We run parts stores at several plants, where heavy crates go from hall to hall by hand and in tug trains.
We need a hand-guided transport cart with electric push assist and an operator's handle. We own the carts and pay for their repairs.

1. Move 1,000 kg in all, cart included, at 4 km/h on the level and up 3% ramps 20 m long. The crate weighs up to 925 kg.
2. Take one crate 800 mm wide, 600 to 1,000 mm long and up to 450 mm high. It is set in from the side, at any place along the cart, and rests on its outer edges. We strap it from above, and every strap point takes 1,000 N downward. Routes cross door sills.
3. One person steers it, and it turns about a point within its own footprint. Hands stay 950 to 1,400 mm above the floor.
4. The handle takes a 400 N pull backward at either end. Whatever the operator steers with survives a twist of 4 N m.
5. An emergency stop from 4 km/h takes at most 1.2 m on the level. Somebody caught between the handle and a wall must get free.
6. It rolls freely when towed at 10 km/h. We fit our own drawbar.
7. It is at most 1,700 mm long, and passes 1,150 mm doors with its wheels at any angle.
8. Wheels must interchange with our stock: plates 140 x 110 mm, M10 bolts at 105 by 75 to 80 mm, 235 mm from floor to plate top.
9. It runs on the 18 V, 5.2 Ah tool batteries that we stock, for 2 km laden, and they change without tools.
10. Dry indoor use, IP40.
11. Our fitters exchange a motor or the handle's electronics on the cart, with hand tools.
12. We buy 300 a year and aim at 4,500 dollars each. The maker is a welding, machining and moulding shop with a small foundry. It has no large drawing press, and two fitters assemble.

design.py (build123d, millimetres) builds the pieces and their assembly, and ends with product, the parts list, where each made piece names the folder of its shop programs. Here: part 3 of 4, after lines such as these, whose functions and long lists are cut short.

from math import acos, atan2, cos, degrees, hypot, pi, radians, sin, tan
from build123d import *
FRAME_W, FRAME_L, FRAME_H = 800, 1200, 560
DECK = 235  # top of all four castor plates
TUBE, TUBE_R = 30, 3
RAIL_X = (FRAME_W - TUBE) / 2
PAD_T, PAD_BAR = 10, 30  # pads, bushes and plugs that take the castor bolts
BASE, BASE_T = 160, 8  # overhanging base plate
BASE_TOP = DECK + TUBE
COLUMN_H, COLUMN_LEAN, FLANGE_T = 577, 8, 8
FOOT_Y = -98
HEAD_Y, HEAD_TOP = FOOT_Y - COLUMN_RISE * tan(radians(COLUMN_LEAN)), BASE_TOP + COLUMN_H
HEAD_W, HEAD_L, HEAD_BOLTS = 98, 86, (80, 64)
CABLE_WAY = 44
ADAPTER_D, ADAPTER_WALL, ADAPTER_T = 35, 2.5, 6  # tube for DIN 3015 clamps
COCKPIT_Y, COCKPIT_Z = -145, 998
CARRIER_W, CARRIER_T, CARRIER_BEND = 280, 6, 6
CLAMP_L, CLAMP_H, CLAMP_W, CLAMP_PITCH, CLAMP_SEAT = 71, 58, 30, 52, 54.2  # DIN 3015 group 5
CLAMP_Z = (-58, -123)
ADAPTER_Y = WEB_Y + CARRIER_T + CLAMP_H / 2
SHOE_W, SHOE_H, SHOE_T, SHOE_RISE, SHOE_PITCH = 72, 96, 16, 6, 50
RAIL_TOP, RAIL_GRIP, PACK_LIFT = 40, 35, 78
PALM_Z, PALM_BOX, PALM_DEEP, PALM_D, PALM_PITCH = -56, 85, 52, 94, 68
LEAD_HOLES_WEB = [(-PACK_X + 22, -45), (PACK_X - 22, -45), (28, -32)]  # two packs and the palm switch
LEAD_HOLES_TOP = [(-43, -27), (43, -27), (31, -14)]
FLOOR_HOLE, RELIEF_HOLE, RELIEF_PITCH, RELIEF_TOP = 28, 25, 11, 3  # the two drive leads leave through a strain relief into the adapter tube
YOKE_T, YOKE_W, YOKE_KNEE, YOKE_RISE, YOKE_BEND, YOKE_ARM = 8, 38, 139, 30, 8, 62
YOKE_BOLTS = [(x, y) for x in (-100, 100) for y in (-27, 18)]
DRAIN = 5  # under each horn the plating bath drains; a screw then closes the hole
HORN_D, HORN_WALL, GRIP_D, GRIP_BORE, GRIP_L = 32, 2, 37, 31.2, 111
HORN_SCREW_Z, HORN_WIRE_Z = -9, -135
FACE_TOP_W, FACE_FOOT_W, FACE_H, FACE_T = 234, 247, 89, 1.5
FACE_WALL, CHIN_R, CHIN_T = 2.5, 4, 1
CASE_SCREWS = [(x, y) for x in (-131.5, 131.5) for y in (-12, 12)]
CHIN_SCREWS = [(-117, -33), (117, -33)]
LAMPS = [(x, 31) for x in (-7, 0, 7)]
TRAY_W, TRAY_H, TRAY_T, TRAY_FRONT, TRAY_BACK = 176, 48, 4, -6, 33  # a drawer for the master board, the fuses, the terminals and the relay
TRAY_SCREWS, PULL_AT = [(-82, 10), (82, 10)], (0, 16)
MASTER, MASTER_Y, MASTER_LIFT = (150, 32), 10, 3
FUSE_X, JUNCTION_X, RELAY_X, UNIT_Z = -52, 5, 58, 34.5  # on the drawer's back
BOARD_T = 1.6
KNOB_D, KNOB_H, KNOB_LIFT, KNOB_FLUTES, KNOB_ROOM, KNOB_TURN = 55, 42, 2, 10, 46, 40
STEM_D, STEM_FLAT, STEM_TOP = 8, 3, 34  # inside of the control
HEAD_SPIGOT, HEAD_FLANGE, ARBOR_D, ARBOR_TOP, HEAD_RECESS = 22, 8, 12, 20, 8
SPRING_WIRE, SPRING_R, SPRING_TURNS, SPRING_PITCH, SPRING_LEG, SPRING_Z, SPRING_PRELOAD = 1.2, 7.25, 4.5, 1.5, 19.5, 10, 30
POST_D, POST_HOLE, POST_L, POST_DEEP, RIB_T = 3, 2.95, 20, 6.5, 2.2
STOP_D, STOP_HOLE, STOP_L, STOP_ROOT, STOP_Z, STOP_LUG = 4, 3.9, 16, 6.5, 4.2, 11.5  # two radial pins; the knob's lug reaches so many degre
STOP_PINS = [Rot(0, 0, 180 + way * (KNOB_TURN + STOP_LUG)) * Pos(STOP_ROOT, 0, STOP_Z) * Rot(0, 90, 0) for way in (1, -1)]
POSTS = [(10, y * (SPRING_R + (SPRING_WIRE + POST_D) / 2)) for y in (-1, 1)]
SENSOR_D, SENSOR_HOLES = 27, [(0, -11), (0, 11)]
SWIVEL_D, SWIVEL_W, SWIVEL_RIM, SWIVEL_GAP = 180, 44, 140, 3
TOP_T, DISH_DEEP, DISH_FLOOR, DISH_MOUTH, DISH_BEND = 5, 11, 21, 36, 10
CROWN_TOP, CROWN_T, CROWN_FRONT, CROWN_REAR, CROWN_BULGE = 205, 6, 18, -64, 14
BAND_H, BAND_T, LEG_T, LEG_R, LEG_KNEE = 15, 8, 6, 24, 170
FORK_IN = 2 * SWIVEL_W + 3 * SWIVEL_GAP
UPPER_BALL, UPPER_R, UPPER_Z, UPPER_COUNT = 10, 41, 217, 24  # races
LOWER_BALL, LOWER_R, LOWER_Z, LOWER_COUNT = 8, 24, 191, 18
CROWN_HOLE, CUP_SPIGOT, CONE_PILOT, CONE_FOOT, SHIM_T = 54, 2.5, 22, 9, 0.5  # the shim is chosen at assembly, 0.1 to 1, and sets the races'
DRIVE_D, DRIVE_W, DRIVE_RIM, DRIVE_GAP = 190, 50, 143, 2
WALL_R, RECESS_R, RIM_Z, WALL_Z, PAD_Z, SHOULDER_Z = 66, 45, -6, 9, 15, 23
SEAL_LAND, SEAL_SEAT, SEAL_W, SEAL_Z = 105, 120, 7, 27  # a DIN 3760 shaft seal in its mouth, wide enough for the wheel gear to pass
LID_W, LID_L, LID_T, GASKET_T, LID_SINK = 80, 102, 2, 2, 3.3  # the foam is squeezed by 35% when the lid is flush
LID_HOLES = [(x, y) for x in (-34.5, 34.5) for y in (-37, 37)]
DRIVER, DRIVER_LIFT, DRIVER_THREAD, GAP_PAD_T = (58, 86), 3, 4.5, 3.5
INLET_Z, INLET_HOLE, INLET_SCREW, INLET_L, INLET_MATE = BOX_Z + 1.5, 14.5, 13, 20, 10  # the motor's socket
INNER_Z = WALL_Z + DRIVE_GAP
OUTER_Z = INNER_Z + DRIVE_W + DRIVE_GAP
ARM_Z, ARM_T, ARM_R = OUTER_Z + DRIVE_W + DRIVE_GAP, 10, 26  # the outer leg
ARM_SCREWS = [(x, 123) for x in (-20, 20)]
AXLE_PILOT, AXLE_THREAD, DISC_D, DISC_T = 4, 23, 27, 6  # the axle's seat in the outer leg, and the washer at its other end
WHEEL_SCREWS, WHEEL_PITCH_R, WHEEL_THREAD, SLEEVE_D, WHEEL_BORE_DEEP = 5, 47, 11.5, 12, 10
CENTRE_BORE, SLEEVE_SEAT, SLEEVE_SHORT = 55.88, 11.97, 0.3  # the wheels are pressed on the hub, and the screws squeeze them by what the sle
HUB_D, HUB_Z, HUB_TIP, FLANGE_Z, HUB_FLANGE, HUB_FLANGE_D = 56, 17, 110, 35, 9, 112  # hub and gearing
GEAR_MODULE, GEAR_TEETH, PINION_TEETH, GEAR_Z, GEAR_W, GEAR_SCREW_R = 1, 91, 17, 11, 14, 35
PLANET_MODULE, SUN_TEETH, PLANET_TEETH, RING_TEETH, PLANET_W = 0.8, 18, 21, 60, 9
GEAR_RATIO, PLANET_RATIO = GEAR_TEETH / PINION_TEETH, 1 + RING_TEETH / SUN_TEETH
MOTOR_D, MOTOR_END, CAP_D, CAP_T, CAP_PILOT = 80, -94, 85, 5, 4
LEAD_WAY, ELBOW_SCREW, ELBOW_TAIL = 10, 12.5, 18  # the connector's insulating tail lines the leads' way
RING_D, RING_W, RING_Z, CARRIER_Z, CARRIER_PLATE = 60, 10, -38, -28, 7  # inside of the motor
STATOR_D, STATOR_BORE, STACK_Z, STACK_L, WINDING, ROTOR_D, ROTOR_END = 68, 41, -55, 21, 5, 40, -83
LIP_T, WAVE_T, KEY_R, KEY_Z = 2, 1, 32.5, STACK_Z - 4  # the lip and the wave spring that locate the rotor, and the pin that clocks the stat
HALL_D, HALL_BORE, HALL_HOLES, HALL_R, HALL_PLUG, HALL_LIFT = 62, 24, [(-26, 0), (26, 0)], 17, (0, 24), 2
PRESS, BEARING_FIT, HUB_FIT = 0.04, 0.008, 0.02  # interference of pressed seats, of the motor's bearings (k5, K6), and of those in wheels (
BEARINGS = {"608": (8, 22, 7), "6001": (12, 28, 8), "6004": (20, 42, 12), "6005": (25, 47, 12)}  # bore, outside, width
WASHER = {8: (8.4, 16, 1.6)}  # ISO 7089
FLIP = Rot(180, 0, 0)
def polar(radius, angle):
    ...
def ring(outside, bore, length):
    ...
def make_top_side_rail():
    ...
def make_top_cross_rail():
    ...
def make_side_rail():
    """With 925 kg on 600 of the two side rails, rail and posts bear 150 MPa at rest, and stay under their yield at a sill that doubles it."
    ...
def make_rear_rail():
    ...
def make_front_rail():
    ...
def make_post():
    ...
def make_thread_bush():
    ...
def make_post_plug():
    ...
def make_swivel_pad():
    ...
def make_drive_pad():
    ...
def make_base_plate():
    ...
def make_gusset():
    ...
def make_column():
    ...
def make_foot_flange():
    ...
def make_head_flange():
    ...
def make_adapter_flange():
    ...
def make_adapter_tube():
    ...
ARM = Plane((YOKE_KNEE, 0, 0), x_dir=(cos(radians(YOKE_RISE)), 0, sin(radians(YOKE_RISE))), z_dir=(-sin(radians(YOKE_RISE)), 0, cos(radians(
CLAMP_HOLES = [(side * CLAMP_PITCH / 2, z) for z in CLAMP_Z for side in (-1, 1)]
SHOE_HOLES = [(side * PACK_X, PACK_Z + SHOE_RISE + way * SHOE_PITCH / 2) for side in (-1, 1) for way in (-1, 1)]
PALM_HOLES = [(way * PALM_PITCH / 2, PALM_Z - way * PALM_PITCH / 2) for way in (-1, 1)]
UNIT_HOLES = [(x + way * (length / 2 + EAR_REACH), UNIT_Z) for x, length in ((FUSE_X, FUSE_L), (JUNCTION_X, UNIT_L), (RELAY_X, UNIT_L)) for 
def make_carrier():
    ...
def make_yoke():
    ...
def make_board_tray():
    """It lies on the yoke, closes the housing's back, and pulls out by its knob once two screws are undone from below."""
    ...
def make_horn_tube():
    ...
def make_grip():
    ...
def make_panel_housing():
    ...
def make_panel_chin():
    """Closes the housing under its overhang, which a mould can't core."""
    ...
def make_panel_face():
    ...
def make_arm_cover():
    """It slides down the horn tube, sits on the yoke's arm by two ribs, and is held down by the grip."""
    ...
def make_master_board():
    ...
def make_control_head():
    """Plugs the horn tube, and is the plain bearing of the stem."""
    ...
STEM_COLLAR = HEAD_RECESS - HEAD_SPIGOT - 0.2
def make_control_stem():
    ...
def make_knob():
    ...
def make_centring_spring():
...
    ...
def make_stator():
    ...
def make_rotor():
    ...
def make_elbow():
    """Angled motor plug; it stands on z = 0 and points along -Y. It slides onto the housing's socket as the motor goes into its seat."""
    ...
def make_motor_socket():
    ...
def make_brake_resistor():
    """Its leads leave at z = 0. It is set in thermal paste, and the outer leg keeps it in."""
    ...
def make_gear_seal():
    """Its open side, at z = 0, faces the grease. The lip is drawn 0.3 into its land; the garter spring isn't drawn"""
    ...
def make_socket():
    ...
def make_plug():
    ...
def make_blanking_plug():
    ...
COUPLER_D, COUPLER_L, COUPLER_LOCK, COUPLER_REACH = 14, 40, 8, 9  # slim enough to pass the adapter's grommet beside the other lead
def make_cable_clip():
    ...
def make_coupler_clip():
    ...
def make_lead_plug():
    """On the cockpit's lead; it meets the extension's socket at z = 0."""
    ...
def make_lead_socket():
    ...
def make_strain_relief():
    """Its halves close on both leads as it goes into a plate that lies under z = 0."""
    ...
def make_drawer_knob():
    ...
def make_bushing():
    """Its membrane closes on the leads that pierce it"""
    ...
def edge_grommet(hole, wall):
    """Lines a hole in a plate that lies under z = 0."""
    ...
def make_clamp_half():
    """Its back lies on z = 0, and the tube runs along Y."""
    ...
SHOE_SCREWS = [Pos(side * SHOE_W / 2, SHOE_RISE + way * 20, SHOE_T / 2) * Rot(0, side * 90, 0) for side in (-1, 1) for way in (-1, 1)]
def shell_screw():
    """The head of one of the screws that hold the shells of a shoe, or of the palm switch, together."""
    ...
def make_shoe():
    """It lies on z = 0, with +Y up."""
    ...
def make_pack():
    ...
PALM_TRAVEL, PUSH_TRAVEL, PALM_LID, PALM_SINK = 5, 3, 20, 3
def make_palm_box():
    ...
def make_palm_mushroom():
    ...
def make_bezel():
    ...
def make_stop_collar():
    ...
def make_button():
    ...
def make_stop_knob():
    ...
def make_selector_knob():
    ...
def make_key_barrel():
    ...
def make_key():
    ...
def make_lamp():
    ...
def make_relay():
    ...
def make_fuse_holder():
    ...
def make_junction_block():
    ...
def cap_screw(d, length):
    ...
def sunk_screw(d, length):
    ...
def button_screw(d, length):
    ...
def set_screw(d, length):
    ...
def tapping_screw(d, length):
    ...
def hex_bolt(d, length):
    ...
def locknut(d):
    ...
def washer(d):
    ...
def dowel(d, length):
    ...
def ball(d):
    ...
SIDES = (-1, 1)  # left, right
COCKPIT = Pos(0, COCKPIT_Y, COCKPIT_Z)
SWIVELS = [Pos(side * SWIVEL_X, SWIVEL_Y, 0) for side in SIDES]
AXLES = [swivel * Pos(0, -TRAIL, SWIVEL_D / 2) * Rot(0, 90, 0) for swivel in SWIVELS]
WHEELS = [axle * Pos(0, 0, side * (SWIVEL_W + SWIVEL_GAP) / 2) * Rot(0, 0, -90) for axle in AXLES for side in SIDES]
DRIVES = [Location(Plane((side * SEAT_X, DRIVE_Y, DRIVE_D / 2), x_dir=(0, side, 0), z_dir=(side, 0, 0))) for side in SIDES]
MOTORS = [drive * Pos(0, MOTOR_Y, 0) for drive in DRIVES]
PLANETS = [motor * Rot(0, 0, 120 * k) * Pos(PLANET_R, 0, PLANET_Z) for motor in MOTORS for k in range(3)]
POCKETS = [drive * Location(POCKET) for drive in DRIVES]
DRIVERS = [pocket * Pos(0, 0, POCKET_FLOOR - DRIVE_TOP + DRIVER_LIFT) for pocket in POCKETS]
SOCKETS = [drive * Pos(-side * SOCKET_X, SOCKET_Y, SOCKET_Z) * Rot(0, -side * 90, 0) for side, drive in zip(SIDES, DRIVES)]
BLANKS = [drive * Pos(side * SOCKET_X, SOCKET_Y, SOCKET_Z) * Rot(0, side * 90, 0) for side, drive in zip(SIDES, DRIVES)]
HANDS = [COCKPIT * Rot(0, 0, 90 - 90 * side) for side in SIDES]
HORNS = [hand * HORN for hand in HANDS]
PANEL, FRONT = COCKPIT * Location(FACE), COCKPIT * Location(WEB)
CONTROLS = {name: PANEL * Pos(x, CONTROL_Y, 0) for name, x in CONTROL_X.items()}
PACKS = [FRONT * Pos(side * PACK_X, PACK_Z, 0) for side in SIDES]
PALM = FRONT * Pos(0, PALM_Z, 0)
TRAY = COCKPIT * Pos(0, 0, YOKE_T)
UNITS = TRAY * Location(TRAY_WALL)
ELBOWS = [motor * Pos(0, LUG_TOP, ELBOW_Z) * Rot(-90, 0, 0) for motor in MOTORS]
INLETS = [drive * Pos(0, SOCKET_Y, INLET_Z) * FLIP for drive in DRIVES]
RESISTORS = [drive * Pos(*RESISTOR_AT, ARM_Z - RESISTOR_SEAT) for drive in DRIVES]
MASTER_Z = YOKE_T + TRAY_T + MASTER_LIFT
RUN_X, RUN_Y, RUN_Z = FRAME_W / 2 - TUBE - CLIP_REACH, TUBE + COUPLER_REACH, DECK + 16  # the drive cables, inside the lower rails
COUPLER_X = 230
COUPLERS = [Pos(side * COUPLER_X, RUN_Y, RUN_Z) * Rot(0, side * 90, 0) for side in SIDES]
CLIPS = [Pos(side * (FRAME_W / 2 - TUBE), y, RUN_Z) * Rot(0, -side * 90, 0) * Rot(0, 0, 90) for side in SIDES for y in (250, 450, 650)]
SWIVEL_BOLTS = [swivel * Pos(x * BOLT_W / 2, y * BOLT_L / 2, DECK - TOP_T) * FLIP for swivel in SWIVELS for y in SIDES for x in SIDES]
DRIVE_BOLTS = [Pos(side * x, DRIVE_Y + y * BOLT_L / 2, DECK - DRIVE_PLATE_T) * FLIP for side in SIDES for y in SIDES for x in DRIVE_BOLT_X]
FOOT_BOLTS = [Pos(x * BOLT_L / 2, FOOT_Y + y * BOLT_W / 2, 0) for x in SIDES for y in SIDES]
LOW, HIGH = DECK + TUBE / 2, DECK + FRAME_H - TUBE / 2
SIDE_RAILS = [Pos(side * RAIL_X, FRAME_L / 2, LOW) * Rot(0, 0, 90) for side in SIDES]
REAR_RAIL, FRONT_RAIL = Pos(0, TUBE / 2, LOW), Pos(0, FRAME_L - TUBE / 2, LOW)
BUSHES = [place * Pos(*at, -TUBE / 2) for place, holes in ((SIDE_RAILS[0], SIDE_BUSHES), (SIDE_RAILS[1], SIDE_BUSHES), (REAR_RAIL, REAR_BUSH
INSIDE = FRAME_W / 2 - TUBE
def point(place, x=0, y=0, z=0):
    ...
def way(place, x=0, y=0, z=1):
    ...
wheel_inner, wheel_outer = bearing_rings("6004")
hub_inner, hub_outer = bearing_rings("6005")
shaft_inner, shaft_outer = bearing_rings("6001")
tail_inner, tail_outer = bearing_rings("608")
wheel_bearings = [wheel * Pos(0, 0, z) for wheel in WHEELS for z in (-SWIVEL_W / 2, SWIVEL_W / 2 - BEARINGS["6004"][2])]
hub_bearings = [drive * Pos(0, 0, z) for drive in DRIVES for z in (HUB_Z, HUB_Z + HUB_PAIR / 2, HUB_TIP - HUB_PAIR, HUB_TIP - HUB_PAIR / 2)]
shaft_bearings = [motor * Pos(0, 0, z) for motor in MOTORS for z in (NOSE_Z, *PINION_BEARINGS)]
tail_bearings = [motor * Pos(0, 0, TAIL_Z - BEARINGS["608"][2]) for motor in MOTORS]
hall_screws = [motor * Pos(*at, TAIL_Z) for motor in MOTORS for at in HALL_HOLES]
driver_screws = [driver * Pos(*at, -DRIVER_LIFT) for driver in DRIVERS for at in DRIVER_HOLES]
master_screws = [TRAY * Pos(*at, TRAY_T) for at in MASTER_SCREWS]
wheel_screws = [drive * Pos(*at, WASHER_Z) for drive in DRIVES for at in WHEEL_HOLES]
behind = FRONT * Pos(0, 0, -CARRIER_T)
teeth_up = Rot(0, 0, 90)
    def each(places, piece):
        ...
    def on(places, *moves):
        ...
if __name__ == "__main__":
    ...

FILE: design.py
    swivel_tread, bezel, button = make_swivel_tread(), make_bezel(), make_button()
    assembly = Compound(children=[
        REAR_RAIL * make_rear_rail(),  # Rear rail-1
        FRONT_RAIL * make_front_rail(),  # Front rail-1
        *each(SIDE_RAILS, make_side_rail()),  # Side rail
        *each([Pos(side * RAIL_X, y, DECK) for y in (TUBE / 2, FRAME_L - TUBE / 2) for side in SIDES], make_post()),  # Post
        *each([Pos(0, TUBE / 2, HIGH), Pos(0, FRAME_L - TUBE / 2, HIGH) * Rot(0, 0, 180)], make_top_cross_rail()),  # Top cross rail
        *each([Pos(side * RAIL_X, FRAME_L / 2, HIGH) * Rot(0, 0, side * 90) for side in SIDES], make_top_side_rail()),  # Top side rail
        *each(BUSHES, make_thread_bush()),  # Thread bush
        *each([Pos(side * RAIL_X, TUBE / 2, DECK) for side in SIDES], make_post_plug()),  # Post plug
        *each([Pos(-INSIDE, TUBE, DECK), Pos(INSIDE, TUBE, DECK + PAD_T) * Rot(0, 180, 0)], make_swivel_pad()),  # Swivel pad
        *each([Pos(-INSIDE, FRAME_L - TUBE, DECK + PAD_T) * FLIP, Pos(INSIDE, FRAME_L - TUBE, DECK) * Rot(0, 0, 180)], make_drive_pad()),  # Drive pad
        Pos(0, 0, BASE_TOP - BASE_T) * make_base_plate(),  # Base plate-1
        *each([Location(Plane.YZ.offset(x).shift_origin((x, 0, BASE_TOP - BASE_T))) for x in (-BASE / 2, BASE / 2 - BASE_T)], make_gusset()),  # Gusset
        *each(CLIPS, make_cable_clip()),  # Cable clip
        *each([Pos(side * (COUPLER_X + 14), TUBE, RUN_Z) * Rot(-90, 0, 0) for side in SIDES], make_coupler_clip()),  # Coupler clip
        *each(COUPLERS, make_lead_plug()),  # Lead plug
        *each(COUPLERS, make_lead_socket()),  # Lead socket
        # column and adapter
        Pos(0, FOOT_Y, BASE_TOP) * make_foot_flange(),  # Foot flange-1
        Pos(0, FOOT_Y, BASE_TOP + FLANGE_T) * Rot(COLUMN_LEAN, 0, 0) * make_column(),  # Column-1
        Pos(0, HEAD_Y, HEAD_TOP - FLANGE_T) * make_head_flange(),  # Head flange-1
        *each(on(FOOT_BOLTS, Pos(0, 0, BASE_TOP + FLANGE_T)), hex_bolt(10, 30)),  # Foot bolt
        *each(on(FOOT_BOLTS, Pos(0, 0, BASE_TOP - BASE_T) * FLIP), locknut(10)),  # Foot nut
        Pos(0, HEAD_Y, HEAD_TOP) * make_adapter_flange(),  # Adapter flange-1
        Pos(0, COCKPIT_Y + ADAPTER_Y, HEAD_TOP + ADAPTER_T) * make_adapter_tube(),  # Adapter tube-1
        Pos(0, COCKPIT_Y + ADAPTER_Y, HEAD_TOP) * FLIP * edge_grommet(FLOOR_HOLE, ADAPTER_T),  # Adapter grommet-1
        Pos(0, FOOT_Y, BASE_TOP - BASE_T) * FLIP * edge_grommet(CABLE_WAY, BASE_T + FLANGE_T),  # Base grommet-1
        *each([Pos(x * HEAD_BOLTS[0] / 2, HEAD_Y + y * HEAD_BOLTS[1] / 2, HEAD_TOP + ADAPTER_T) for x in SIDES for y in SIDES], hex_bolt(8, 14)),  # Adapter bolt
        # cockpit
        COCKPIT * make_carrier(),  # Carrier-1
        *each([behind * Pos(0, z, 0) * half for z in CLAMP_Z for half in (FLIP, Pos(0, 0, -CLAMP_H))], make_clamp_half()),  # Clamp half
        *each([behind * Pos(*at, -CLAMP_SEAT) * FLIP for at in CLAMP_HOLES], cap_screw(6, 60)),  # Clamp screw
        *each(PACKS, make_shoe()),  # Shoe
        *each(on(PACKS, *SHOE_SCREWS), shell_screw()),  # Shoe screw
        *each(PACKS, make_pack()),  # Pack
        PALM * make_palm_box(),  # Palm switch-1
        PALM * make_palm_mushroom(),  # Palm mushroom-1
        *each([PALM * Pos(x * PALM_PITCH / 2, y * PALM_PITCH / 2, PALM_DEEP - PALM_SINK + 1.5) for x in SIDES for y in SIDES], shell_screw()),  # Palm screw
        *each([behind * Pos(*at) * FLIP for at in SHOE_HOLES + PALM_HOLES], cap_screw(5, 14)),  # Web screw
        *each([behind * Pos(*at) * FLIP for at in LEAD_HOLES_WEB] + [COCKPIT * Pos(*at) for at in LEAD_HOLES_TOP] + on(HORNS, Pos(-HORN_D / 2, 0, HORN_WIRE_Z) * Rot(0, -90, 0)), make_bushing()),  # Bushing
        COCKPIT * make_yoke(),  # Yoke-1
        *each([COCKPIT * Pos(*at, -CARRIER_T) * FLIP for at in YOKE_BOLTS], cap_screw(6, 14)),  # Yoke screw
        *each(HORNS, make_horn_tube()),  # Horn tube
        *each(on(HANDS, Location(ARM) * Pos(YOKE_ARM, 0, 0) * FLIP), button_screw(DRAIN, 8)),  # Drain screw
        *each(HANDS, make_arm_cover()),  # Arm cover
        *each([COCKPIT * Pos(*at, -CARRIER_T) * FLIP for at in CASE_SCREWS], tapping_screw(4.2, 25)),  # Housing screw
        *each(HORNS, make_grip()),  # Grip
        COCKPIT * make_panel_housing(),  # Panel housing-1
        COCKPIT * make_panel_chin(),  # Panel chin-1
        *each([COCKPIT * Pos(*at, CHIN_T) for at in CHIN_SCREWS], cap_screw(4, 6)),  # Chin screw
        PANEL * Pos(0, 0, -FACE_T) * make_panel_face(),  # Panel face-1
        CONTROLS["key"] * bezel,  # Key switch-1
        CONTROLS["key"] * make_key_barrel(),  # Key barrel-1
        CONTROLS["key"] * make_key(),  # Key-1
        CONTROLS["start"] * bezel,  # Start switch-1
        CONTROLS["start"] * button,  # Start button-1
        CONTROLS["stop"] * make_stop_collar(),  # Stop switch-1
        CONTROLS["stop"] * make_stop_knob(),  # Stop button-1
        CONTROLS["selector"] * bezel,  # Selector switch-1
        CONTROLS["selector"] * make_selector_knob(),  # Selector knob-1
        CONTROLS["horn"] * bezel,  # Horn switch-1
        CONTROLS["horn"] * button,  # Horn button-1
        *each(on(CONTROLS.values(), Pos(0, 0, -FACE_WALL - FACE_T) * FLIP), ring(28, 22, 6)),  # Ring nut
        *each([PANEL * Pos(*at, -FACE_T - 1) for at in LAMPS], make_lamp()),  # Charge lamp
        TRAY * make_board_tray(),  # Board tray-1
        *each([COCKPIT * Pos(*at, -CARRIER_T) * FLIP for at in TRAY_SCREWS], cap_screw(4, 20)),  # Tray screw
        COCKPIT * Pos(0, MASTER_Y, MASTER_Z) * make_master_board(),  # Master board-1
        *each(master_screws, ring(6, 3.2, MASTER_LIFT)),  # Master spacer
        *each(on(master_screws, Pos(0, 0, MASTER_LIFT + BOARD_T)), cap_screw(3, 8)),  # Master screw
        UNITS * Pos(RELAY_X, UNIT_Z) * make_relay(),  # Power relay-1
        UNITS * Pos(FUSE_X, UNIT_Z) * make_fuse_holder(),  # Fuse holder-1
        UNITS * Pos(JUNCTION_X, UNIT_Z) * make_junction_block(),  # Junction block-1
        *each([UNITS * Pos(*at, 3) for at in UNIT_HOLES[:2]], cap_screw(3, 6)),  # Fuse screw
        *each([UNITS * Pos(*at, 3) for at in UNIT_HOLES[2:]], cap_screw(3, 6)),  # Ear screw
        UNITS * Pos(*PULL_AT, -TRAY_T) * FLIP * make_drawer_knob(),  # Drawer knob-1
        COCKPIT * Pos(0, ADAPTER_Y, 0) * make_strain_relief(),  # Strain relief-1
        # rotary controls
        *each(HORNS, make_control_head()),  # Control head
        *each(on(HORNS, *[Pos(*at, HEAD_FLANGE - POST_DEEP) for at in POSTS]), dowel(POST_D, POST_L)),  # Spring post
        *each(on(HORNS, *STOP_PINS), dowel(STOP_D, STOP_L)),  # Stop pin
        *each(HORNS, make_control_stem()),  # Control stem
        *each(on(HORNS, Pos(0, 0, STEM_COLLAR - 4.8)), dowel(6, 2.5)),  # Magnet
        *each(on(HORNS, Pos(0, 0, SPRING_Z)), make_centring_spring()),  # Centring spring
        *each(HORNS, make_knob()),  # Knob
        *each(on(HORNS, Pos(0, 0, STEM_TOP + 3)), cap_screw(4, 10)),  # Knob screw
        *each(on(HORNS, Pos(0, 0, -HEAD_SPIGOT - BOARD_T)), make_sensor_board()),  # Sensor board
        *each(on(HORNS, *[Pos(*at, -HEAD_SPIGOT - BOARD_T) * FLIP for at in SENSOR_HOLES]), cap_screw(2, 6)),  # Sensor screw
        *each(on(HORNS, Pos(-HORN_D / 2, 0, HORN_SCREW_Z) * Rot(0, -90, 0)), button_screw(4, 10)),  # Horn screw
        # swivel castors
        *each(on(SWIVELS, Pos(0, 0, DECK)), make_top_plate()),  # Top plate
        *each(SWIVEL_BOLTS, hex_bolt(10, 16)),  # Swivel bolt
        *each(on(SWIVELS, Pos(0, 0, DECK - DISH_DEEP)), hex_bolt(16, 65)),  # Kingpin
        *each(on(SWIVELS, Pos(0, 0, LOWER_Z - CONE_FOOT) * FLIP), locknut(16)),  # Kingpin nut
        *each(on(SWIVELS, Pos(0, 0, UPPER_Z)), make_upper_cone()),  # Upper cone
        *each(on(SWIVELS, Pos(0, 0, UPPER_Z)), make_upper_cup()),  # Upper cup
        *each(on(SWIVELS, Pos(0, 0, LOWER_Z) * FLIP), make_lower_cup()),  # Lower cup
        *each(on(SWIVELS, Pos(0, 0, LOWER_Z)), make_lower_cone()),  # Lower cone

        *each(on(SWIVELS, Pos(0, 0, UPPER_Z + UPPER_BALL / 2 - 1)), make_upper_felt()),  # Upper felt
        *each(on(SWIVELS, Pos(0, 0, LOWER_Z - LOWER_BALL / 2 + 1) * FLIP), make_lower_felt()),  # Lower felt
        *each(on(SWIVELS, Pos(0, 0, LOWER_Z + LOWER_BALL / 2 - 1)), ring(30, CONE_PILOT, SHIM_T)),  # Kingpin shim
        *each(on(SWIVELS, *[Pos(*polar(UPPER_R, 360 * k / UPPER_COUNT), UPPER_Z) for k in range(UPPER_COUNT)]), ball(UPPER_BALL)),  # Upper ball
        *each(on(SWIVELS, *[Pos(*polar(LOWER_R, 360 * k / LOWER_COUNT), LOWER_Z) for k in range(LOWER_COUNT)]), ball(LOWER_BALL)),  # Lower ball
        *each(on(SWIVELS, Pos(0, 0, CROWN_TOP - CROWN_T)), make_fork_crown()),  # Fork crown
        *each(on(SWIVELS, Pos(0, CROWN_REAR, CROWN_TOP - CROWN_T - BAND_H)), make_fork_band()),  # Fork band
        *each(on(AXLES, *[Pos(0, 0, z) * teeth_up for z in (-FORK_IN / 2 - LEG_T, FORK_IN / 2)]), make_fork_leg()),  # Fork leg
        *each(on(AXLES, Pos(0, 0, -FORK_IN / 2)), make_axle_tube()),  # Axle tube
        *each(on(AXLES, Pos(0, 0, FORK_IN / 2 + LEG_T)), hex_bolt(12, 130)),  # Axle bolt
        *each(on(AXLES, Pos(0, 0, -FORK_IN / 2 - LEG_T) * FLIP), locknut(12)),  # Axle nut
        *each(on(AXLES, *[Pos(0, 0, k * (SWIVEL_W + SWIVEL_GAP) - FORK_IN / 2) for k in range(3)]), make_wheel_spacer()),  # Wheel spacer
        *each(on(WHEELS, Pos(0, 0, BEARINGS["6004"][2] - SWIVEL_W / 2)), make_bearing_spacer()),  # Bearing spacer
        *each(wheel_bearings, wheel_inner),  # Wheel bearing inner
        *each(wheel_bearings, wheel_outer),  # Wheel bearing outer
        *each(WHEELS, make_swivel_centre()),  # Swivel centre
        *each(WHEELS[:2], swivel_tread),  # Blue tread
        *each(WHEELS[2:], swivel_tread),  # Antistatic tread
        # drive castors
        *each(DRIVES, make_drive_housing()),  # Drive housing
        *each(DRIVE_BOLTS, hex_bolt(10, 20)),  # Drive bolt
        *each(on(DRIVES, Pos(0, 0, ARM_Z)), make_outer_leg()),  # Outer leg
        *each(on(DRIVES, *[Pos(*at, ARM_Z + ARM_T) for at in ARM_SCREWS]), sunk_screw(8, 25)),  # Leg screw
        *each(DRIVES, make_drive_axle()),  # Drive axle
        *each(on(DRIVES, FLIP), make_axle_washer()),  # Axle washer
        *each(on(DRIVES, Pos(0, 0, -DISC_T) * FLIP, Pos(0, 0, ARM_Z + ARM_T)), sunk_screw(10, 25)),  # Axle screw
        *each(on(DRIVES, Pos(0, 0, SEAL_Z)), make_gear_seal()),  # Gear seal
        *each(on(DRIVES, Pos(0, 0, HUB_Z + HUB_PAIR)), make_hub_spacer()),  # Hub spacer
        *each(on(DRIVES, Pos(0, 0, HUB_TIP)), make_leg_spacer()),  # Leg spacer
        *each(hub_bearings, hub_inner),  # Hub bearing inner
        *each(hub_bearings, hub_outer),  # Hub bearing outer
        *each(DRIVES, make_wheel_hub()),  # Wheel hub
        *each(on(DRIVES, Pos(0, 0, GEAR_Z) * teeth_up), make_wheel_gear()),  # Wheel gear
        *each(on(DRIVES, *[Pos(*at, GEAR_Z + GEAR_BORE_DEEP) * FLIP for at in HUB_GEAR_HOLES]), cap_screw(5, 20)),  # Gear screw
        *each(on(DRIVES, Pos(0, 0, INNER_Z)), make_inner_centre()),  # Inner centre
        *each(on(DRIVES, Pos(0, 0, OUTER_Z)), make_outer_centre()),  # Outer centre
        *each(on(DRIVES, *[Pos(0, 0, z + DRIVE_W / 2) for z in (INNER_Z, OUTER_Z)]), make_drive_tread()),  # Drive tread
        *each(on(wheel_screws, Pos(0, 0, -SLEEVE_SHORT) * FLIP), make_wheel_sleeve()),  # Wheel sleeve
        *each(wheel_screws, washer(8)),  # Wheel washer
        *each(on(wheel_screws, Pos(0, 0, WASHER[8][2])), cap_screw(8, 70)),  # Wheel screw
        *each(on(POCKETS, Pos(0, 0, -LID_SINK)), make_lid_gasket()),  # Lid gasket
        *each(on(POCKETS, Pos(0, 0, -LID_T)), make_lid()),  # Lid
        *each(on(POCKETS, *[Pos(*at) for at in LID_HOLES]), sunk_screw(3, 10)),  # Lid screw
        *each(RESISTORS, make_brake_resistor()),  # Brake resistor
        *each(on(DRIVERS, Pos(0, 0, -DRIVER_LIFT)), make_thermal_pad()),  # Thermal pad
        *each(DRIVERS, make_drive_board()),  # Drive board
        *each(driver_screws, ring(6, 3.2, DRIVER_LIFT)),  # Driver spacer
        *each(on(driver_screws, Pos(0, 0, DRIVER_LIFT + BOARD_T)), cap_screw(3, 8)),  # Driver screw
        *each(SOCKETS, make_socket()),  # Socket
        *each(SOCKETS, make_plug()),  # Plug
        *each(BLANKS, make_blanking_plug()),  # Blanking plug
        *each(INLETS, make_motor_socket()),  # Motor socket
        *each(on(INLETS, *[Pos(side * INLET_SCREW, 0, 3) for side in SIDES]), cap_screw(3, 8)),  # Socket screw
        # gear motors
        *each(MOTORS, make_gear_flange()),  # Gear flange
        *each(on(MOTORS, *[Pos(*at, RIM_Z) * FLIP for at in MOUNT_HOLES]), cap_screw(5, 14)),  # Motor screw
        *each(on(MOTORS, *[Pos(*at) for at in FLANGE_SCREWS]), sunk_screw(4, 16)),  # Flange screw
        *each(on(MOTORS, teeth_up), make_pinion_shaft()),  # Pinion shaft
        *each(on(MOTORS, Pos(0, 0, PINION_BEARINGS[0] + SHAFT_BEARING)), make_pinion_spacer()),  # Pinion spacer
        *each(shaft_bearings, shaft_inner),  # Shaft bearing inner
        *each(shaft_bearings, shaft_outer),  # Shaft bearing outer
        *each(on(MOTORS, Pos(0, 0, CARRIER_Z)), make_planet_carrier()),  # Planet carrier
        *each(PLANETS, dowel(6, 16)),  # Planet pin
        *each(PLANETS, ring(NEEDLE_D, 6.04, PLANET_W)),  # Needle bearing
        *each(PLANETS, make_planet()),  # Planet
        *each(on(MOTORS, Pos(0, 0, RING_Z)), make_ring_gear()),  # Ring gear
        *each(on(MOTORS, Pos(0, 0, RING_Z)), ring(45, 35, 0.3)),  # Thrust washer
        *each(on(MOTORS, Pos(0, MOTOR_D / 2 + PRESS / 2, RING_SCREW_Z) * Rot(-90, 0, 0)), set_screw(4, 10)),  # Ring screw
        *each(MOTORS, make_motor_housing()),  # Motor housing
        *each(MOTORS, make_stator()),  # Stator
        *each(on(MOTORS, Pos(0, KEY_R, KEY_Z) * Rot(-90, 0, 0)), dowel(POST_D, 6)),  # Stator pin
        *each(MOTORS, make_rotor()),  # Rotor
        *each(MOTORS, make_rotor_shaft()),  # Rotor shaft
        *each(tail_bearings, tail_inner),  # Tail bearing inner
        *each(tail_bearings, tail_outer),  # Tail bearing outer
        *each(on(tail_bearings, Pos(0, 0, -WAVE_T)), ring(21.8, 17, WAVE_T)),  # Wave spring
        *each(on(MOTORS, Pos(0, 0, TAIL_Z + HALL_LIFT)), make_hall_board()),  # Hall board
        *each(hall_screws, ring(6, 3.2, HALL_LIFT)),  # Hall spacer
        *each(on(hall_screws, Pos(0, 0, HALL_LIFT + BOARD_T)), cap_screw(3, 8)),  # Hall screw
        *each(MOTORS, make_end_cap()),  # End cap
        *each(on(MOTORS, *[Pos(*at, CAP_Z) * FLIP for at in CAP_SCREWS]), sunk_screw(3, 12)),  # Cap screw
        *each(ELBOWS, make_elbow()),  # Motor connector
        *each(on(ELBOWS, *[Pos(side * ELBOW_SCREW, 0, 3) for side in SIDES]), cap_screw(3, 8)),  # Connector screw
    ])

    # ============================================================ product
    def made(material, finish, folder=None, **more):
        return {"material": material, "finish": finish, "folder": folder, **more}

    def bought(name, finish=None, grams=None, material=None, **more):
        return {key: value for key, value in {"bought": name, "finish": finish, "grams": grams, "material": material, **more}.items() if value}

    def thread(male, d, pitch, start, end, x=0, y=0):
        return {"male": male, "d": d, "pitch": pitch, "from": [x, y, start], "to": [x, y, end]}

    PALE, ZINC, DARK, BLUE = "#dfe1ec paint", "zinc steel", "#38383b plastic", "#2f55b0 plastic"
    S355, S235, CASE_STEEL, ALU = "structural steel S355", "mild steel S235", "case-hardening steel 16MnCr5", "aluminium 6061-T6"
    panel_thread = [thread(True, 22, 1, 0, -14)]
    MOTOR = "frameless brushless motor 68 x 21, 14 poles, 36 V, 0.075 N m/A, 0.8 N m rated, 1.36 N m at 18 A, sleeved magnets for 10000 rpm, keyway 3, rotor bore 12 S7"
    SHOE = "battery contact shoe 18 V 30 A with thermistor contact and two brass inserts M5"
    PALM_SWITCH = "palm switch 85 x 85 with red mushroom 94, spring return, 2 NC positive opening, gold-plated, 48 V 0.1 A, one with a 4k7 end resistor"
    KEY_SWITCH = "key switch 22 mm, 0-I, latching, 1 NO 48 V 3 A and 1 gold-plated NC"
    START, STOP = "push button switch 22 mm green, spring return, 1 NO 48 V 3 A", "emergency stop switch 22 mm, latching, 3 NC positive opening, gold-plated, 48 V 3 A"
    SELECTOR, HORN_BUTTON = "selector switch 22 mm, I-II, latching, 48 V 3 A", "push button switch 22 mm yellow, spring return, 1 NO 48 V 3 A"
    pieces = {
        **{name: made(S355, PALE) for name in ("Rear rail", "Front rail", "Side rail", "Post", "Top cross rail", "Top side rail", "Thread bush", "Post plug", "Swivel pad", "Drive pad", "Base plate", "Gusset")},
        **{name: made(S235, "#cfd1d9 paint") for name in ("Foot flange", "Column", "Head flange")},
        **{name: made(S235, ZINC) for name in ("Adapter flange", "Adapter tube", "Top plate", "Horn tube", "Wheel spacer", "Bearing spacer", "Hub spacer", "Leg spacer", "Pinion spacer")},
        "Wheel sleeve": made("alloy steel 42CrMo4", ZINC),
        "Axle washer": made("steel C45", ZINC),
        **{name: made("felt", "#38383b felt") for name in ("Upper felt", "Lower felt")},
        **{name: made(S355, ZINC) for name in ("Yoke", "Fork crown", "Fork band", "Fork leg", "Outer leg")},
        **{name: made(CASE_STEEL, ZINC) for name in ("Upper cone", "Upper cup", "Lower cup", "Lower cone")},
        **{name: made(CASE_STEEL, "steel") for name in ("Wheel gear", "Pinion shaft", "Planet", "Ring gear", "Rotor shaft")},
        **{name: made("steel C45", "blackened steel") for name in ("Axle tube", "Drive axle", "Wheel hub", "Planet carrier")},
        **{name: made("FR4", "green") for name in ("Master board", "Sensor board", "Drive board", "Hall board")},
        "Carrier": made(S235, "#eceef2 paint"),
        "Arm cover": made("ABS", DARK),
        "Panel housing": made("PC-ABS V0", DARK),
        "Panel chin": made("steel DC01", "#38383b paint"),
        "Board tray": made("aluminium 5052-H32", "#38383b paint"),
        "Panel face": made("aluminium 5052-H32", "white paint"),
        "Grip": made("rubber EPDM", "#38383b rubber"),
        "Control head": made("acetal (POM)", "black plastic"),
        "Control stem": made("stainless steel 303", "stainless steel"),
        "Centring spring": made("spring steel", "steel"),
        "Knob": made("ABS", "#97d10c plastic"),
        "Swivel centre": made("aluminium A380", "aluminium"),
        "Blue tread": made("rubber NR", "#1c5cac plastic", "swivel_tread"),
        "Antistatic tread": made("rubber NR", "#989c9d plastic", "swivel_tread"),
        "Drive housing": made("cast iron", ZINC),
        "Inner centre": made("PA6-GF30", DARK),
        "Outer centre": made("PA6-GF30", DARK),
        "Drive tread": made("rubber NR", BLUE),
        "Lid": made("aluminium 5052-H32", "aluminium"),
        "Lid gasket": made("foam", "black rubber"),
        "Thermal pad": made("silicone", "grey rubber"),
        "Gear flange": made(ALU, "#45464a paint"),
        "Motor housing": made(ALU, "#45464a paint"),
        "End cap": made(ALU, "aluminium"),
        **{name: bought(size, None if size.startswith(("BALL", "MAGNET")) else ZINC) for name, size in {
            "Foot bolt": "ISO4017 M10x30", "Foot nut": "ISO7040 M10", "Adapter bolt": "ISO4017 M8x14", "Clamp screw": "ISO4762 M6x60", "Web screw": "ISO4762 M5x14", "Yoke screw": "ISO4762 M6x14",
            "Housing screw": "TAPPING 4.2x25", "Chin screw": "ISO4762 M4x6", "Tray screw": "ISO4762 M4x20", "Master screw": "ISO4762 M3x8", "Ear screw": "ISO4762 M3x6", "Fuse screw": "ISO4762 M3x6", "Magnet": "MAGNET 6x2.5", "Knob screw": "ISO4762 M4x10",
            "Sensor screw": "ISO4762 M2x6", "Horn screw": "ISO7380 M4x10", "Swivel bolt": "ISO4017 M10x16", "Kingpin": "ISO4017 M16x65", "Kingpin nut": "ISO7040 M16", "Upper ball": "BALL 10", "Lower ball": "BALL 8",
            "Axle bolt": "ISO4017 M12x130", "Axle nut": "ISO7040 M12", "Drive bolt": "ISO4017 M10x20", "Leg screw": "ISO10642 M8x25", "Axle screw": "ISO10642 M10x25",
            "Gear screw": "ISO4762 M5x20", "Wheel washer": "ISO7089 M8", "Wheel screw": "ISO4762 M8x70", "Lid screw": "ISO10642 M3x10", "Driver screw": "ISO4762 M3x8", "Hall screw": "ISO4762 M3x8", "Motor screw": "ISO4762 M5x14",
            "Flange screw": "ISO10642 M4x16", "Ring screw": "ISO4026 M4x10", "Cap screw": "ISO10642 M3x12", "Connector screw": "ISO4762 M3x8", "Socket screw": "ISO4762 M3x8", "Drain screw": "ISO7380 M5x8"}.items()},
        **{f"{name} bearing {part}": bought(f"BEARING {size}") for name, size in (("Wheel", "6004"), ("Hub", "6005"), ("Shaft", "6001"), ("Tail", "608")) for part in ("inner", "outer")},
        "Charge lamp": bought("LED 3", "#5df06a plastic"),
        "Spring post": bought("grooved pin ISO 8740 3 x 20", "steel", 1.1, "steel C45"),  # the pins' grooves aren't drawn
        "Stop pin": bought("grooved pin ISO 8740 4 x 16", "steel", 1.6, "steel C45"),
        "Stator pin": bought("grooved pin ISO 8740 3 x 6", "steel", 0.3, "steel C45"),
        "Wave spring": bought("wave spring for bearing 608, 17 x 21.8, free length 2.5, 35 N at 1", "steel", 0.4, "spring steel"),
        "Planet pin": bought("hardened and ground dowel pin ISO 8734 6 m6 x 16", "steel", 3.5, "bearing steel 100Cr6"),
        "Kingpin shim": bought("shim ring DIN 988 22 x 30 x 0.5", "steel", 1.3, "spring steel"),
        "Thrust washer": bought("shim ring DIN 988 35 x 45 x 0.3", "steel", 1.5, "spring steel"),
        "Needle bearing": bought("drawn cup needle bearing HK0609, 6 x 10 x 9", "steel", 2, "bearing steel 100Cr6"),
        "Stator": bought(MOTOR, "copper", 400),
        "Rotor": bought(MOTOR, "steel", 220),
        "Motor connector": bought("keyed angled push-on flange plug, 3 power and 6 signal poles, 100 V 20 A", "nickel", 55),
        "Motor socket": bought("keyed flange socket with floating insert, 3 power and 6 signal poles, 100 V 20 A", "nickel", 25),
        "Brake resistor": bought("cartridge brake resistor 12.5 x 50, 4.7 ohm, 400 W in an H7 bore, 1 kW for 5 s, with thermistor and thermal fuse 184 C 80 V DC 15 A", "stainless steel", 28),
        "Gear seal": bought("rotary shaft seal DIN 3760 AS 105 x 120 x 7, with garter spring and dust lip", "black rubber", 35, "rubber NBR"),
        "Socket": bought("keyed panel socket M16, 2 power and 5 signal poles, 100 V 20 A", "nickel", 25, threads=[thread(True, 16, 1.5, 0, -8), thread(True, 18, 1, 16, 6)]),
        "Plug": bought("keyed cable plug with screw lock, 2 power and 5 signal poles, 100 V 20 A", "nickel", 45, threads=[thread(False, 18, 1, 7, 16)]),
        "Lead plug": bought("keyed overmoulded cable plug 14 with screw lock, 2 power and 5 signal poles, 100 V 20 A", "#d4d6de plastic", 12, threads=[thread(False, 12, 1, 0, -COUPLER_LOCK)]),
        "Lead socket": bought("keyed overmoulded cable socket 14, 2 power and 5 signal poles, 100 V 20 A", "#d4d6de plastic", 12, threads=[thread(True, 12, 1, 1 - COUPLER_LOCK, 0)]),
        "Coupler clip": bought("self-adhesive cable clip for 14 mm", "#dfe1ec plastic", 2, "PA6"),
        "Strain relief": bought("split strain relief bushing for two 9 mm cables and a 25 mm hole", "black plastic", 6, "PA6"),
        "Drawer knob": bought("mushroom knob 21 with a steel stud M4 x 6", "black plastic", 5, threads=[thread(True, 4, 0.7, 0, -6)]),
        "Blanking plug": bought("blanking plug M16 x 1.5", "nickel", 14, threads=[thread(True, 16, 1.5, 0, -8)]),
        "Cable clip": bought("self-adhesive cable clip for 9 mm", "#dfe1ec plastic", 2, "PA6"),
        "Bushing": bought("cable grommet for a 10 mm hole", "black rubber", 1, "rubber EPDM"),
        "Adapter grommet": bought("cable grommet for a 28 mm hole", "black rubber", 2, "rubber EPDM"),
        "Base grommet": bought("cable grommet for a 44 mm hole", "black rubber", 7, "rubber EPDM"),
        "Clamp half": bought("half of pipe clamp DIN 3015-1 group 5, aluminium, 35 mm", "aluminium", 95, ALU),
        "Shoe": bought(SHOE, "#5c1a20 plastic", 80, "PA6-GF30", threads=[thread(False, 5, 0.8, 0, 10, 0, SHOE_RISE + k * SHOE_PITCH / 2) for k in SIDES]),
        "Shoe screw": bought(SHOE, ZINC, 0.4),
        "Pack": bought("lithium-ion battery pack 18 V 5.2 Ah with protection circuit and thermistor", "#3d3e40 plastic", 700),
        "Palm switch": bought(PALM_SWITCH, "#b4b6b8 plastic", 230, threads=[thread(False, 5, 0.8, 0, 10, x, z - PALM_Z) for x, z in PALM_HOLES]),
        "Palm screw": bought(PALM_SWITCH, ZINC, 0.4),
        "Palm mushroom": bought(PALM_SWITCH, "#d8302a plastic", 70),
        "Key switch": bought(KEY_SWITCH, "aluminium", 35, threads=panel_thread),
        "Key barrel": bought(KEY_SWITCH, DARK, 15),
        "Key": bought(KEY_SWITCH, "nickel", 6),
        "Start switch": bought(START, "aluminium", 25, threads=panel_thread),
        "Start button": bought(START, "#5df06a plastic", 3),
        "Stop switch": bought(STOP, "#e0b010 plastic", 35, threads=panel_thread),
        "Stop button": bought(STOP, "#d0232a plastic", 10),
        "Selector switch": bought(SELECTOR, "aluminium", 28, threads=panel_thread),
        "Selector knob": bought(SELECTOR, DARK, 6),
        "Horn switch": bought(HORN_BUTTON, "aluminium", 25, threads=panel_thread),
        "Horn button": bought(HORN_BUTTON, "#e6d66a plastic", 3),
        "Ring nut": bought("knurled ring nut M22 x 1", "black plastic", 2, "PA6-GF30", threads=[thread(False, 22, 1, 0, 6)]),
        **{f"{name} spacer": bought(f"spacer sleeve 6 x 3.2 x {length}", "white plastic", 0.1, "PA6") for name, length in (("Master", MASTER_LIFT), ("Hall", HALL_LIFT), ("Driver", DRIVER_LIFT))},
        "Power relay": bought("power relay 80 V DC 40 A, coil 36 V 1.6 W", "black plastic", 45),
        "Fuse holder": bought("fuse holder with four mini blade fuses 80 V: 30 A, 2 x 15 A, 2 A", "black plastic", 35),
        "Junction block": bought("terminal block, 6 poles, 60 V 32 A", "grey plastic", 35),
    }
    for name, piece in pieces.items():
        if "bought" not in piece:
            piece["folder"] = piece["folder"] or name.lower().replace(" ", "_")

    def nth(name, *numbers):
        return [f"{name}-{n}" for n in numbers]

    def of(name, index, count=1):
        """The copies of a piece that belong to one side or one wheel."""
        return nth(name, *range(index * count + 1, (index + 1) * count + 1))

    def one(name, index=0):
        return f"{name}-{index + 1}"

    def put(copies, direction=None, travel=60, **more):
        step = {"put": [copies] if isinstance(copies, str) else copies, **more}
        return {**step, "from": direction, "travel": travel} if direction else step

    def group(name, *steps):
        return {"group": name, "steps": list(steps)}

    def bearing(name, index):
        return [one(f"{name} bearing inner", index), one(f"{name} bearing outer", index)]

    def hinge(name, parent, child, place, **more):
        return {"name": name, "type": "hinge", "on": parent, "moves": child, "at": point(place), "axis": way(place), **more}

    ABOVE, BELOW, AHEAD, BEHIND, LEFT, RIGHT = [0, 0, 1], [0, 0, -1], [0, 1, 0], [0, -1, 0], [-1, 0, 0], [1, 0, 0]
    bodies, joins, joints, couples, drives, stops, springs, rolling = {"frame": ["Rear rail-1"]}, [], [], [], [], [], [], []

    # ------------------------------------------------------------ welded frame, column, adapter and handle (MIG fillets; ground flush under the castors)
    # The side rails' ends are bevelled by hand and welded through to the posts, and the toes of these four seams are ground; they are drawn square
    welds = [("Rear rail-1", "Post-1"), ("Rear rail-1", "Post-2"), ("Front rail-1", "Post-3"), ("Front rail-1", "Post-4"), ("Base plate-1", "Rear rail-1"),
             ("Foot flange-1", "Column-1"), ("Head flange-1", "Column-1"), ("Adapter flange-1", "Adapter tube-1"),
             *zip(of("Thread bush", 0, 8), nth("Side rail", 1, 2) + ["Rear rail-1"] * 2 + ["Front rail-1"] * 4)]
    for i in range(2):
        welds += [(one("Side rail", i), other) for other in (one("Post", i), one("Post", i + 2), one("Swivel pad", i), one("Drive pad", i))]
        welds += [(one("Top side rail", i), other) for other in (one("Post", i), one("Post", i + 2), *of("Top cross rail", 0, 2))]
        welds += [(one("Top cross rail", i), post) for post in of("Post", i, 2)]
        welds += [(one("Swivel pad", i), "Rear rail-1"), (one("Drive pad", i), "Front rail-1"), (one("Post plug", i), one("Post", i)), (one("Gusset", i), "Base plate-1"), (one("Gusset", i), "Rear rail-1"), (one("Horn tube", i), "Yoke-1")]
        welds += [(leg, one(part, i)) for leg in of("Fork leg", i, 2) for part in ("Fork crown", "Fork band")] + [(one("Fork band", i), one("Fork crown", i))]
    joins += [[a, b, "weld"] for a, b in welds]
    order = [
        put("Rear rail-1"), put(nth("Post", 1, 2), ABOVE), put(of("Side rail", 0, 2), BELOW), put(nth("Post", 3, 4), ABOVE), put("Front rail-1", BELOW),
        put(of("Thread bush", 0, 8), BELOW), put(of("Post plug", 0, 2), BELOW), put(of("Swivel pad", 0, 2) + of("Drive pad", 0, 2), BELOW),
        put(of("Top cross rail", 0, 2), ABOVE), put(of("Top side rail", 0, 2), ABOVE), put("Base plate-1", BEHIND), put(of("Gusset", 0, 2), BELOW),
    ]
    cockpit = [group("handle", put("Yoke-1"), put(of("Horn tube", 0, 2), ABOVE), *[put(one("Drain screw", i), way(hand * Location(ARM), z=-1), 30) for i, hand in enumerate(HANDS)],
                     *[put(one("Bushing", 6 + i), way(horn, -1, 0, 0), 30) for i, horn in enumerate(HORNS)])]
    controls = []

    for i, (side, name) in enumerate(zip(SIDES, ("left", "right"))):
        outward, inward = [side, 0, 0], [-side, 0, 0]

        # -------------------------------------------------------- swivel castor
        bodies[f"{name} fork"] = [one(piece, i) for piece in ("Fork crown", "Fork band", "Upper cup", "Lower cup", "Upper felt", "Lower felt", "Axle tube", "Axle bolt", "Axle nut")] + of("Fork leg", i, 2) + of("Wheel spacer", i, 3) + of("Bearing spacer", i, 2) + of("Wheel bearing inner", i, 4)
        joints.append(hinge(f"{name} swivel", "frame", f"{name} fork", SWIVELS[i] * Pos(0, 0, UPPER_Z)))
        joins += [[one(f"{level} felt", i), one(f"{level} cup", i), "glue"] for level in ("Upper", "Lower")]
        pair = []
        for k in range(2):
            n, wheel, tyre = 2 * i + k, f"{name} swivel wheel {k + 1}", one(("Blue tread", "Antistatic tread")[i], k)
            bodies[wheel] = [one("Swivel centre", n), tyre, *of("Wheel bearing outer", n, 2)]
            joints.append(hinge(wheel, f"{name} fork", wheel, WHEELS[n]))
            rolling.append([wheel, tyre])
            joins += [[tyre, one("Swivel centre", n), "overmould"]] + [[outer, one("Swivel centre", n), "press"] for outer in of("Wheel bearing outer", n, 2)]
            order.append(group(wheel, put(one("Swivel centre", n)), put(tyre, in_place="poured"), put(bearing("Wheel", 2 * n), LEFT), put(one("Bearing spacer", n), RIGHT), put(bearing("Wheel", 2 * n + 1), RIGHT)))
            pair += [put(f"@{wheel}", RIGHT, 120), put(one("Wheel spacer", 3 * i + k + 1), RIGHT, 120)]
        order += [
            group(f"{name} wheel pair", put(one("Axle tube", i)), put(one("Wheel spacer", 3 * i), LEFT), *pair),
            group(f"{name} fork", put(one("Fork crown", i)), put(one("Fork band", i), BELOW), put(of("Fork leg", i, 2), BELOW)),
            group(f"{name} upper race", put(one("Upper cup", i)), put(one("Upper felt", i), ABOVE)),
            group(f"{name} lower race", put(one("Lower cup", i)), put(one("Lower felt", i), BELOW)),
            group(f"{name} swivel castor", put(one("Top plate", i)), put(one("Kingpin", i), ABOVE, 90), put(one("Upper cone", i), BELOW, 90), put(of("Upper ball", i, UPPER_COUNT), BELOW, 70), put(f"@{name} upper race", BELOW, 80),
                  put(f"@{name} fork", BELOW, 70), put(f"@{name} lower race", BELOW, 150), put(of("Lower ball", i, LOWER_COUNT), BELOW, 150), put(one("Kingpin shim", i), BELOW, 150), put(one("Lower cone", i), BELOW, 150), put(one("Kingpin nut", i), BELOW, 150),
                  put(f"@{name} wheel pair", BELOW, 130), put(one("Axle bolt", i), RIGHT, 140), put(one("Axle nut", i), LEFT)),
            put(f"@{name} swivel castor", BELOW),
            *[put(bolt, path=[[0, 0, -17], [x * 90, 0, 0]]) for bolt, x in zip(of("Swivel bolt", i, 4), SIDES * 2)],
        ]

        # -------------------------------------------------------- drive castor: rotor, planets, pinion, wheel
        wheel, pinion, rotor = f"{name} drive", f"{name} pinion", f"{name} rotor"
        treads, planets, shaft_rings = of("Drive tread", i, 2), of("Planet", i, 3), of("Shaft bearing inner", i, 3)
        bodies[wheel] = [one(piece, i) for piece in ("Wheel hub", "Wheel gear", "Inner centre", "Outer centre")] + treads + of("Hub bearing outer", i, 4) + [copy for piece in ("Gear screw", "Wheel sleeve", "Wheel washer", "Wheel screw") for copy in of(piece, i, WHEEL_SCREWS)]
        bodies[pinion] = [one(piece, i) for piece in ("Pinion shaft", "Pinion spacer", "Planet carrier")] + of("Planet pin", i, 3) + shaft_rings[1:]
        bodies[rotor] = [one(piece, i) for piece in ("Rotor shaft", "Rotor", "Tail bearing inner")] + shaft_rings[:1]
        joints += [hinge(wheel, "frame", wheel, DRIVES[i] * Pos(0, 0, OUTER_Z)), hinge(pinion, "frame", pinion, MOTORS[i]), hinge(rotor, "frame", rotor, MOTORS[i] * Pos(0, 0, STACK_Z))]
        couples.append({"follows": pinion, "drive": wheel, "ratio": -GEAR_RATIO, "between": [one("Pinion shaft", i), one("Wheel gear", i)]})
        couples.append({"follows": rotor, "drive": pinion, "ratio": PLANET_RATIO, "between": [one("Rotor shaft", i), planets[0]], "planet": True})
        for k, copy in enumerate(planets):
            planet, needles = f"{name} planet {k + 1}", one("Needle bearing", 3 * i + k)
            bodies[planet] = [copy, needles]
            joints.append(hinge(planet, pinion, planet, PLANETS[3 * i + k] * Pos(0, 0, PLANET_W / 2)))
            couples.append({"follows": planet, "drive": pinion, "ratio": -RING_TEETH / PLANET_TEETH, "between": [copy, one("Ring gear", i)], "planet": True})
            joins += [[needles, copy, "press"], [one("Planet pin", 3 * i + k), one("Planet carrier", i), "press"]]
            order.append(group(planet, put(copy), put(needles, inward)))
        # 1.36 N m x 23.2 x 0.91 at the wheel gives 300 N; 112 rpm is 4 km/h. Both gear stages and the swivel races are greased.
        drives.append({"joint": wheel, "by": [one("Stator", i), one("Rotor", i)], "rated": 16.5, "peak": 28.5, "speed": 670, "brake": False})
        rolling.append([wheel, *treads])
        joins += [[treads[0], one("Inner centre", i), "overmould"], [treads[1], one("Outer centre", i), "overmould"], [one("Stator", i), one("Motor housing", i), "press"], [one("Rotor", i), one("Rotor shaft", i), "press"]]
        joins += [[a, one(b, i), "press"] for a, b in (
            *zip(of("Hub bearing outer", i, 4), ["Wheel hub"] * 4), *zip(of("Shaft bearing outer", i, 3), ("Motor housing", "Gear flange", "Gear flange")), *zip(shaft_rings, ("Rotor shaft", "Pinion shaft", "Pinion shaft")),
            (one("Stator pin", i), "Motor housing"), (one("Tail bearing inner", i), "Rotor shaft"), (one("Inner centre", i), "Wheel hub"), (one("Outer centre", i), "Wheel hub"), (one("Ring gear", i), "Motor housing"), (one("Planet carrier", i), "Pinion shaft"))]
        joins += [[sleeve, one(centre, i), "press"] for sleeve in of("Wheel sleeve", i, WHEEL_SCREWS) for centre in ("Inner centre", "Outer centre")]
        joins += [[one("Thermal pad", i), one("Drive housing", i), "glue"], [one("Gear seal", i), one("Drive housing", i), "press"]]
        order += [
            group(f"{name} gear head", put(one("Gear flange", i)), put(bearing("Shaft", 3 * i + 2), outward), put(one("Pinion shaft", i), outward), put(one("Pinion spacer", i), inward), put(bearing("Shaft", 3 * i + 1), inward),
                  put(one("Planet carrier", i), inward), put(of("Planet pin", i, 3), inward), *[put(f"@{name} planet {k + 1}", inward) for k in range(3)]),
            group(f"{name} cap", put(one("End cap", i)), put(one("Wave spring", i), outward), put(of("Hall spacer", i, 2), outward), put(one("Hall board", i), outward), put(of("Hall screw", i, 2), outward)),
            group(f"{name} motor", put(one("Motor housing", i)), put(bearing("Shaft", 3 * i), inward), put(one("Ring gear", i), outward), put([one("Ring screw", i), one("Stator pin", i)], ABOVE), put(one("Stator", i), inward), put(one("Rotor shaft", i), outward, 100),
                  put(one("Rotor", i), inward), put(bearing("Tail", i), inward), put(f"@{name} cap", inward), put(of("Cap screw", i, 4), inward), put(one("Motor connector", i), ABOVE), put(of("Connector screw", i, 2), ABOVE),
                  put(one("Thrust washer", i), outward), put(f"@{name} gear head", outward), put(of("Flange screw", i, 4), outward)),
            group(f"{name} inner wheel", put(one("Inner centre", i)), put(treads[0], outward)),
            group(f"{name} outer wheel", put(one("Outer centre", i)), put(treads[1], outward)),
            group(f"{name} hub", put(one("Wheel hub", i)), put(bearing("Hub", 4 * i + 1), inward), put(bearing("Hub", 4 * i), inward), put(one("Hub spacer", i), outward, 100), put(bearing("Hub", 4 * i + 2), outward), put(bearing("Hub", 4 * i + 3), outward), put(one("Wheel gear", i), inward), put(of("Gear screw", i, WHEEL_SCREWS), inward),
                  put(f"@{name} inner wheel", outward, 120), put(f"@{name} outer wheel", outward, 80), *[put(of(piece, i, WHEEL_SCREWS), outward, 90) for piece in ("Wheel sleeve", "Wheel washer", "Wheel screw")]),
            group(f"{name} drive castor", put(one("Drive housing", i)), put(one("Gear seal", i), outward, 130), put(one("Brake resistor", i), outward), put(one("Motor socket", i), inward), put(of("Socket screw", i, 2), inward),
                  put(one("Drive axle", i), outward, 130), put(one("Axle washer", i), inward), put(one("Axle screw", 2 * i), inward),
                  put(f"@{name} motor", inward, 90), *[put(screw, path=[[-side * 16, 0, 0], [0, side * x * 60, 0]]) for screw, x in zip(of("Motor screw", i, 4), (-1, -1, 1, 1))],
                  put(f"@{name} hub", outward, 130), put(one("Leg spacer", i), outward), put(one("Outer leg", i), outward), put(of("Leg screw", i, 2), outward), put(one("Axle screw", 2 * i + 1), outward),
                  put(one("Socket", i), BEHIND), put(one("Blanking plug", i), AHEAD), put([one("Thermal pad", i), *of("Driver spacer", i, 4)], ABOVE), put(one("Drive board", i), ABOVE), put(of("Driver screw", i, 4), ABOVE),
                  put(one("Lid gasket", i), ABOVE), put(one("Lid", i), ABOVE), put(of("Lid screw", i, 4), ABOVE)),
            put(f"@{name} drive castor", BELOW),
            *[put(bolt, path=[[0, 0, -21], [0, y * 90, 0]]) for bolt, y in zip(of("Drive bolt", i, 4), (-1, -1, 1, 1))],
        ]

        # -------------------------------------------------------- rotary control and pack
        control, horn = f"{name} control", HORNS[i]
        up, down = way(horn), way(horn, z=-1)
        bodies[control] = [one(piece, i) for piece in ("Knob", "Control stem", "Magnet", "Knob screw")]
        joints.append(hinge(control, "frame", control, horn * Pos(0, 0, HEAD_FLANGE), range=[-KNOB_TURN, KNOB_TURN]))
        stops += [{"joint": control, "at": end * KNOB_TURN, "between": [one("Knob", i), pin]} for end, pin in zip((1, -1), of("Stop pin", i, 2))]
        springs.append({"copy": one("Centring spring", i), "window": True, "from": ["frame", point(horn, SPRING_LEG, SPRING_R, SPRING_Z)], "to": [control, point(horn, SPRING_LEG, -SPRING_R, SPRING_Z + SPRING_TURNS * SPRING_PITCH)]})
        joins += [[pin, one("Control head", i), "press"] for pin in of("Spring post", i, 2) + of("Stop pin", i, 2)] + [[one("Magnet", i), one("Control stem", i), "glue"], [one("Grip", i), one("Horn tube", i), "press"]]
        cockpit.append(group(control, put(one("Control stem", i)), put(one("Magnet", i), down), put(one("Control head", i), up), put(of("Spring post", i, 2), up),
                             *[put(pin, way(horn * place), 30) for pin, place in zip(of("Stop pin", i, 2), STOP_PINS)], put(one("Centring spring", i), up), put(one("Knob", i), up), put(one("Knob screw", i), up),
                             put(one("Sensor board", i), down), put(of("Sensor screw", i, 2), down)))
        controls += [put(one("Arm cover", i), up, 220), put(one("Grip", i), up, 130), put(f"@{control}", up), put(one("Horn screw", i), way(horn, -1, 0, 0), 30)]
        bodies[f"{name} pack"] = [one("Pack", i)]  # its latch and its contacts with the shoe lie inside the bought parts and aren't drawn
        joints.append({"name": f"{name} pack", "type": "slide", "on": "frame", "moves": f"{name} pack", "at": point(PACKS[i], 0, RAIL_TOP, SHOE_T), "axis": ABOVE, "range": [0, PACK_LIFT], "comes_out": True})

    # ------------------------------------------------------------ switches
    for name, place, fixed, moving, motion in (
            ("palm switch", PALM, "Palm switch-1", ["Palm mushroom-1"], ("slide", [-PALM_TRAVEL, 0])),
            ("key switch", CONTROLS["key"], "Key switch-1", ["Key barrel-1", "Key-1"], ("hinge", [-90, 0])),
            ("start button", CONTROLS["start"], "Start switch-1", ["Start button-1"], ("slide", [-PUSH_TRAVEL, 0])),
            ("emergency stop", CONTROLS["stop"], "Stop switch-1", ["Stop button-1"], ("slide", [-PUSH_TRAVEL, 0])),
            ("speed selector", CONTROLS["selector"], "Selector switch-1", ["Selector knob-1"], ("hinge", [-60, 0])),
            ("horn button", CONTROLS["horn"], "Horn switch-1", ["Horn button-1"], ("slide", [-PUSH_TRAVEL, 0]))):
        bodies[name] = moving
        joints.append({**hinge(name, "frame", name, place, range=motion[1], holds_by=[fixed, moving[0]]), "type": motion[0]})
    facing, inside = way(PANEL), way(PANEL, z=-1)
    joins += [[lamp, "Panel face-1", "glue"] for lamp in of("Charge lamp", 0, 3)] + [[bushing, "Carrier-1", "press"] for bushing in of("Bushing", 0, 6)]
    joins += [[one("Bushing", 6 + i), one("Horn tube", i), "press"] for i in range(2)] + [["Adapter grommet-1", "Adapter flange-1", "press"], ["Base grommet-1", "Base plate-1", "press"], ["Strain relief-1", "Carrier-1", "press"]]
    joins += [[half, "Adapter tube-1", "clamp"] for half in of("Clamp half", 0, 4)]
    joins += [[clip, rail_copy, "glue"] for clip, rail_copy in zip(of("Coupler clip", 0, 2) + of("Cable clip", 0, 6), ["Rear rail-1"] * 2 + ["Side rail-1"] * 3 + ["Side rail-2"] * 3)]
    joins += [[one("Coupler clip", i), one("Lead socket", i), "clamp"] for i in range(2)]
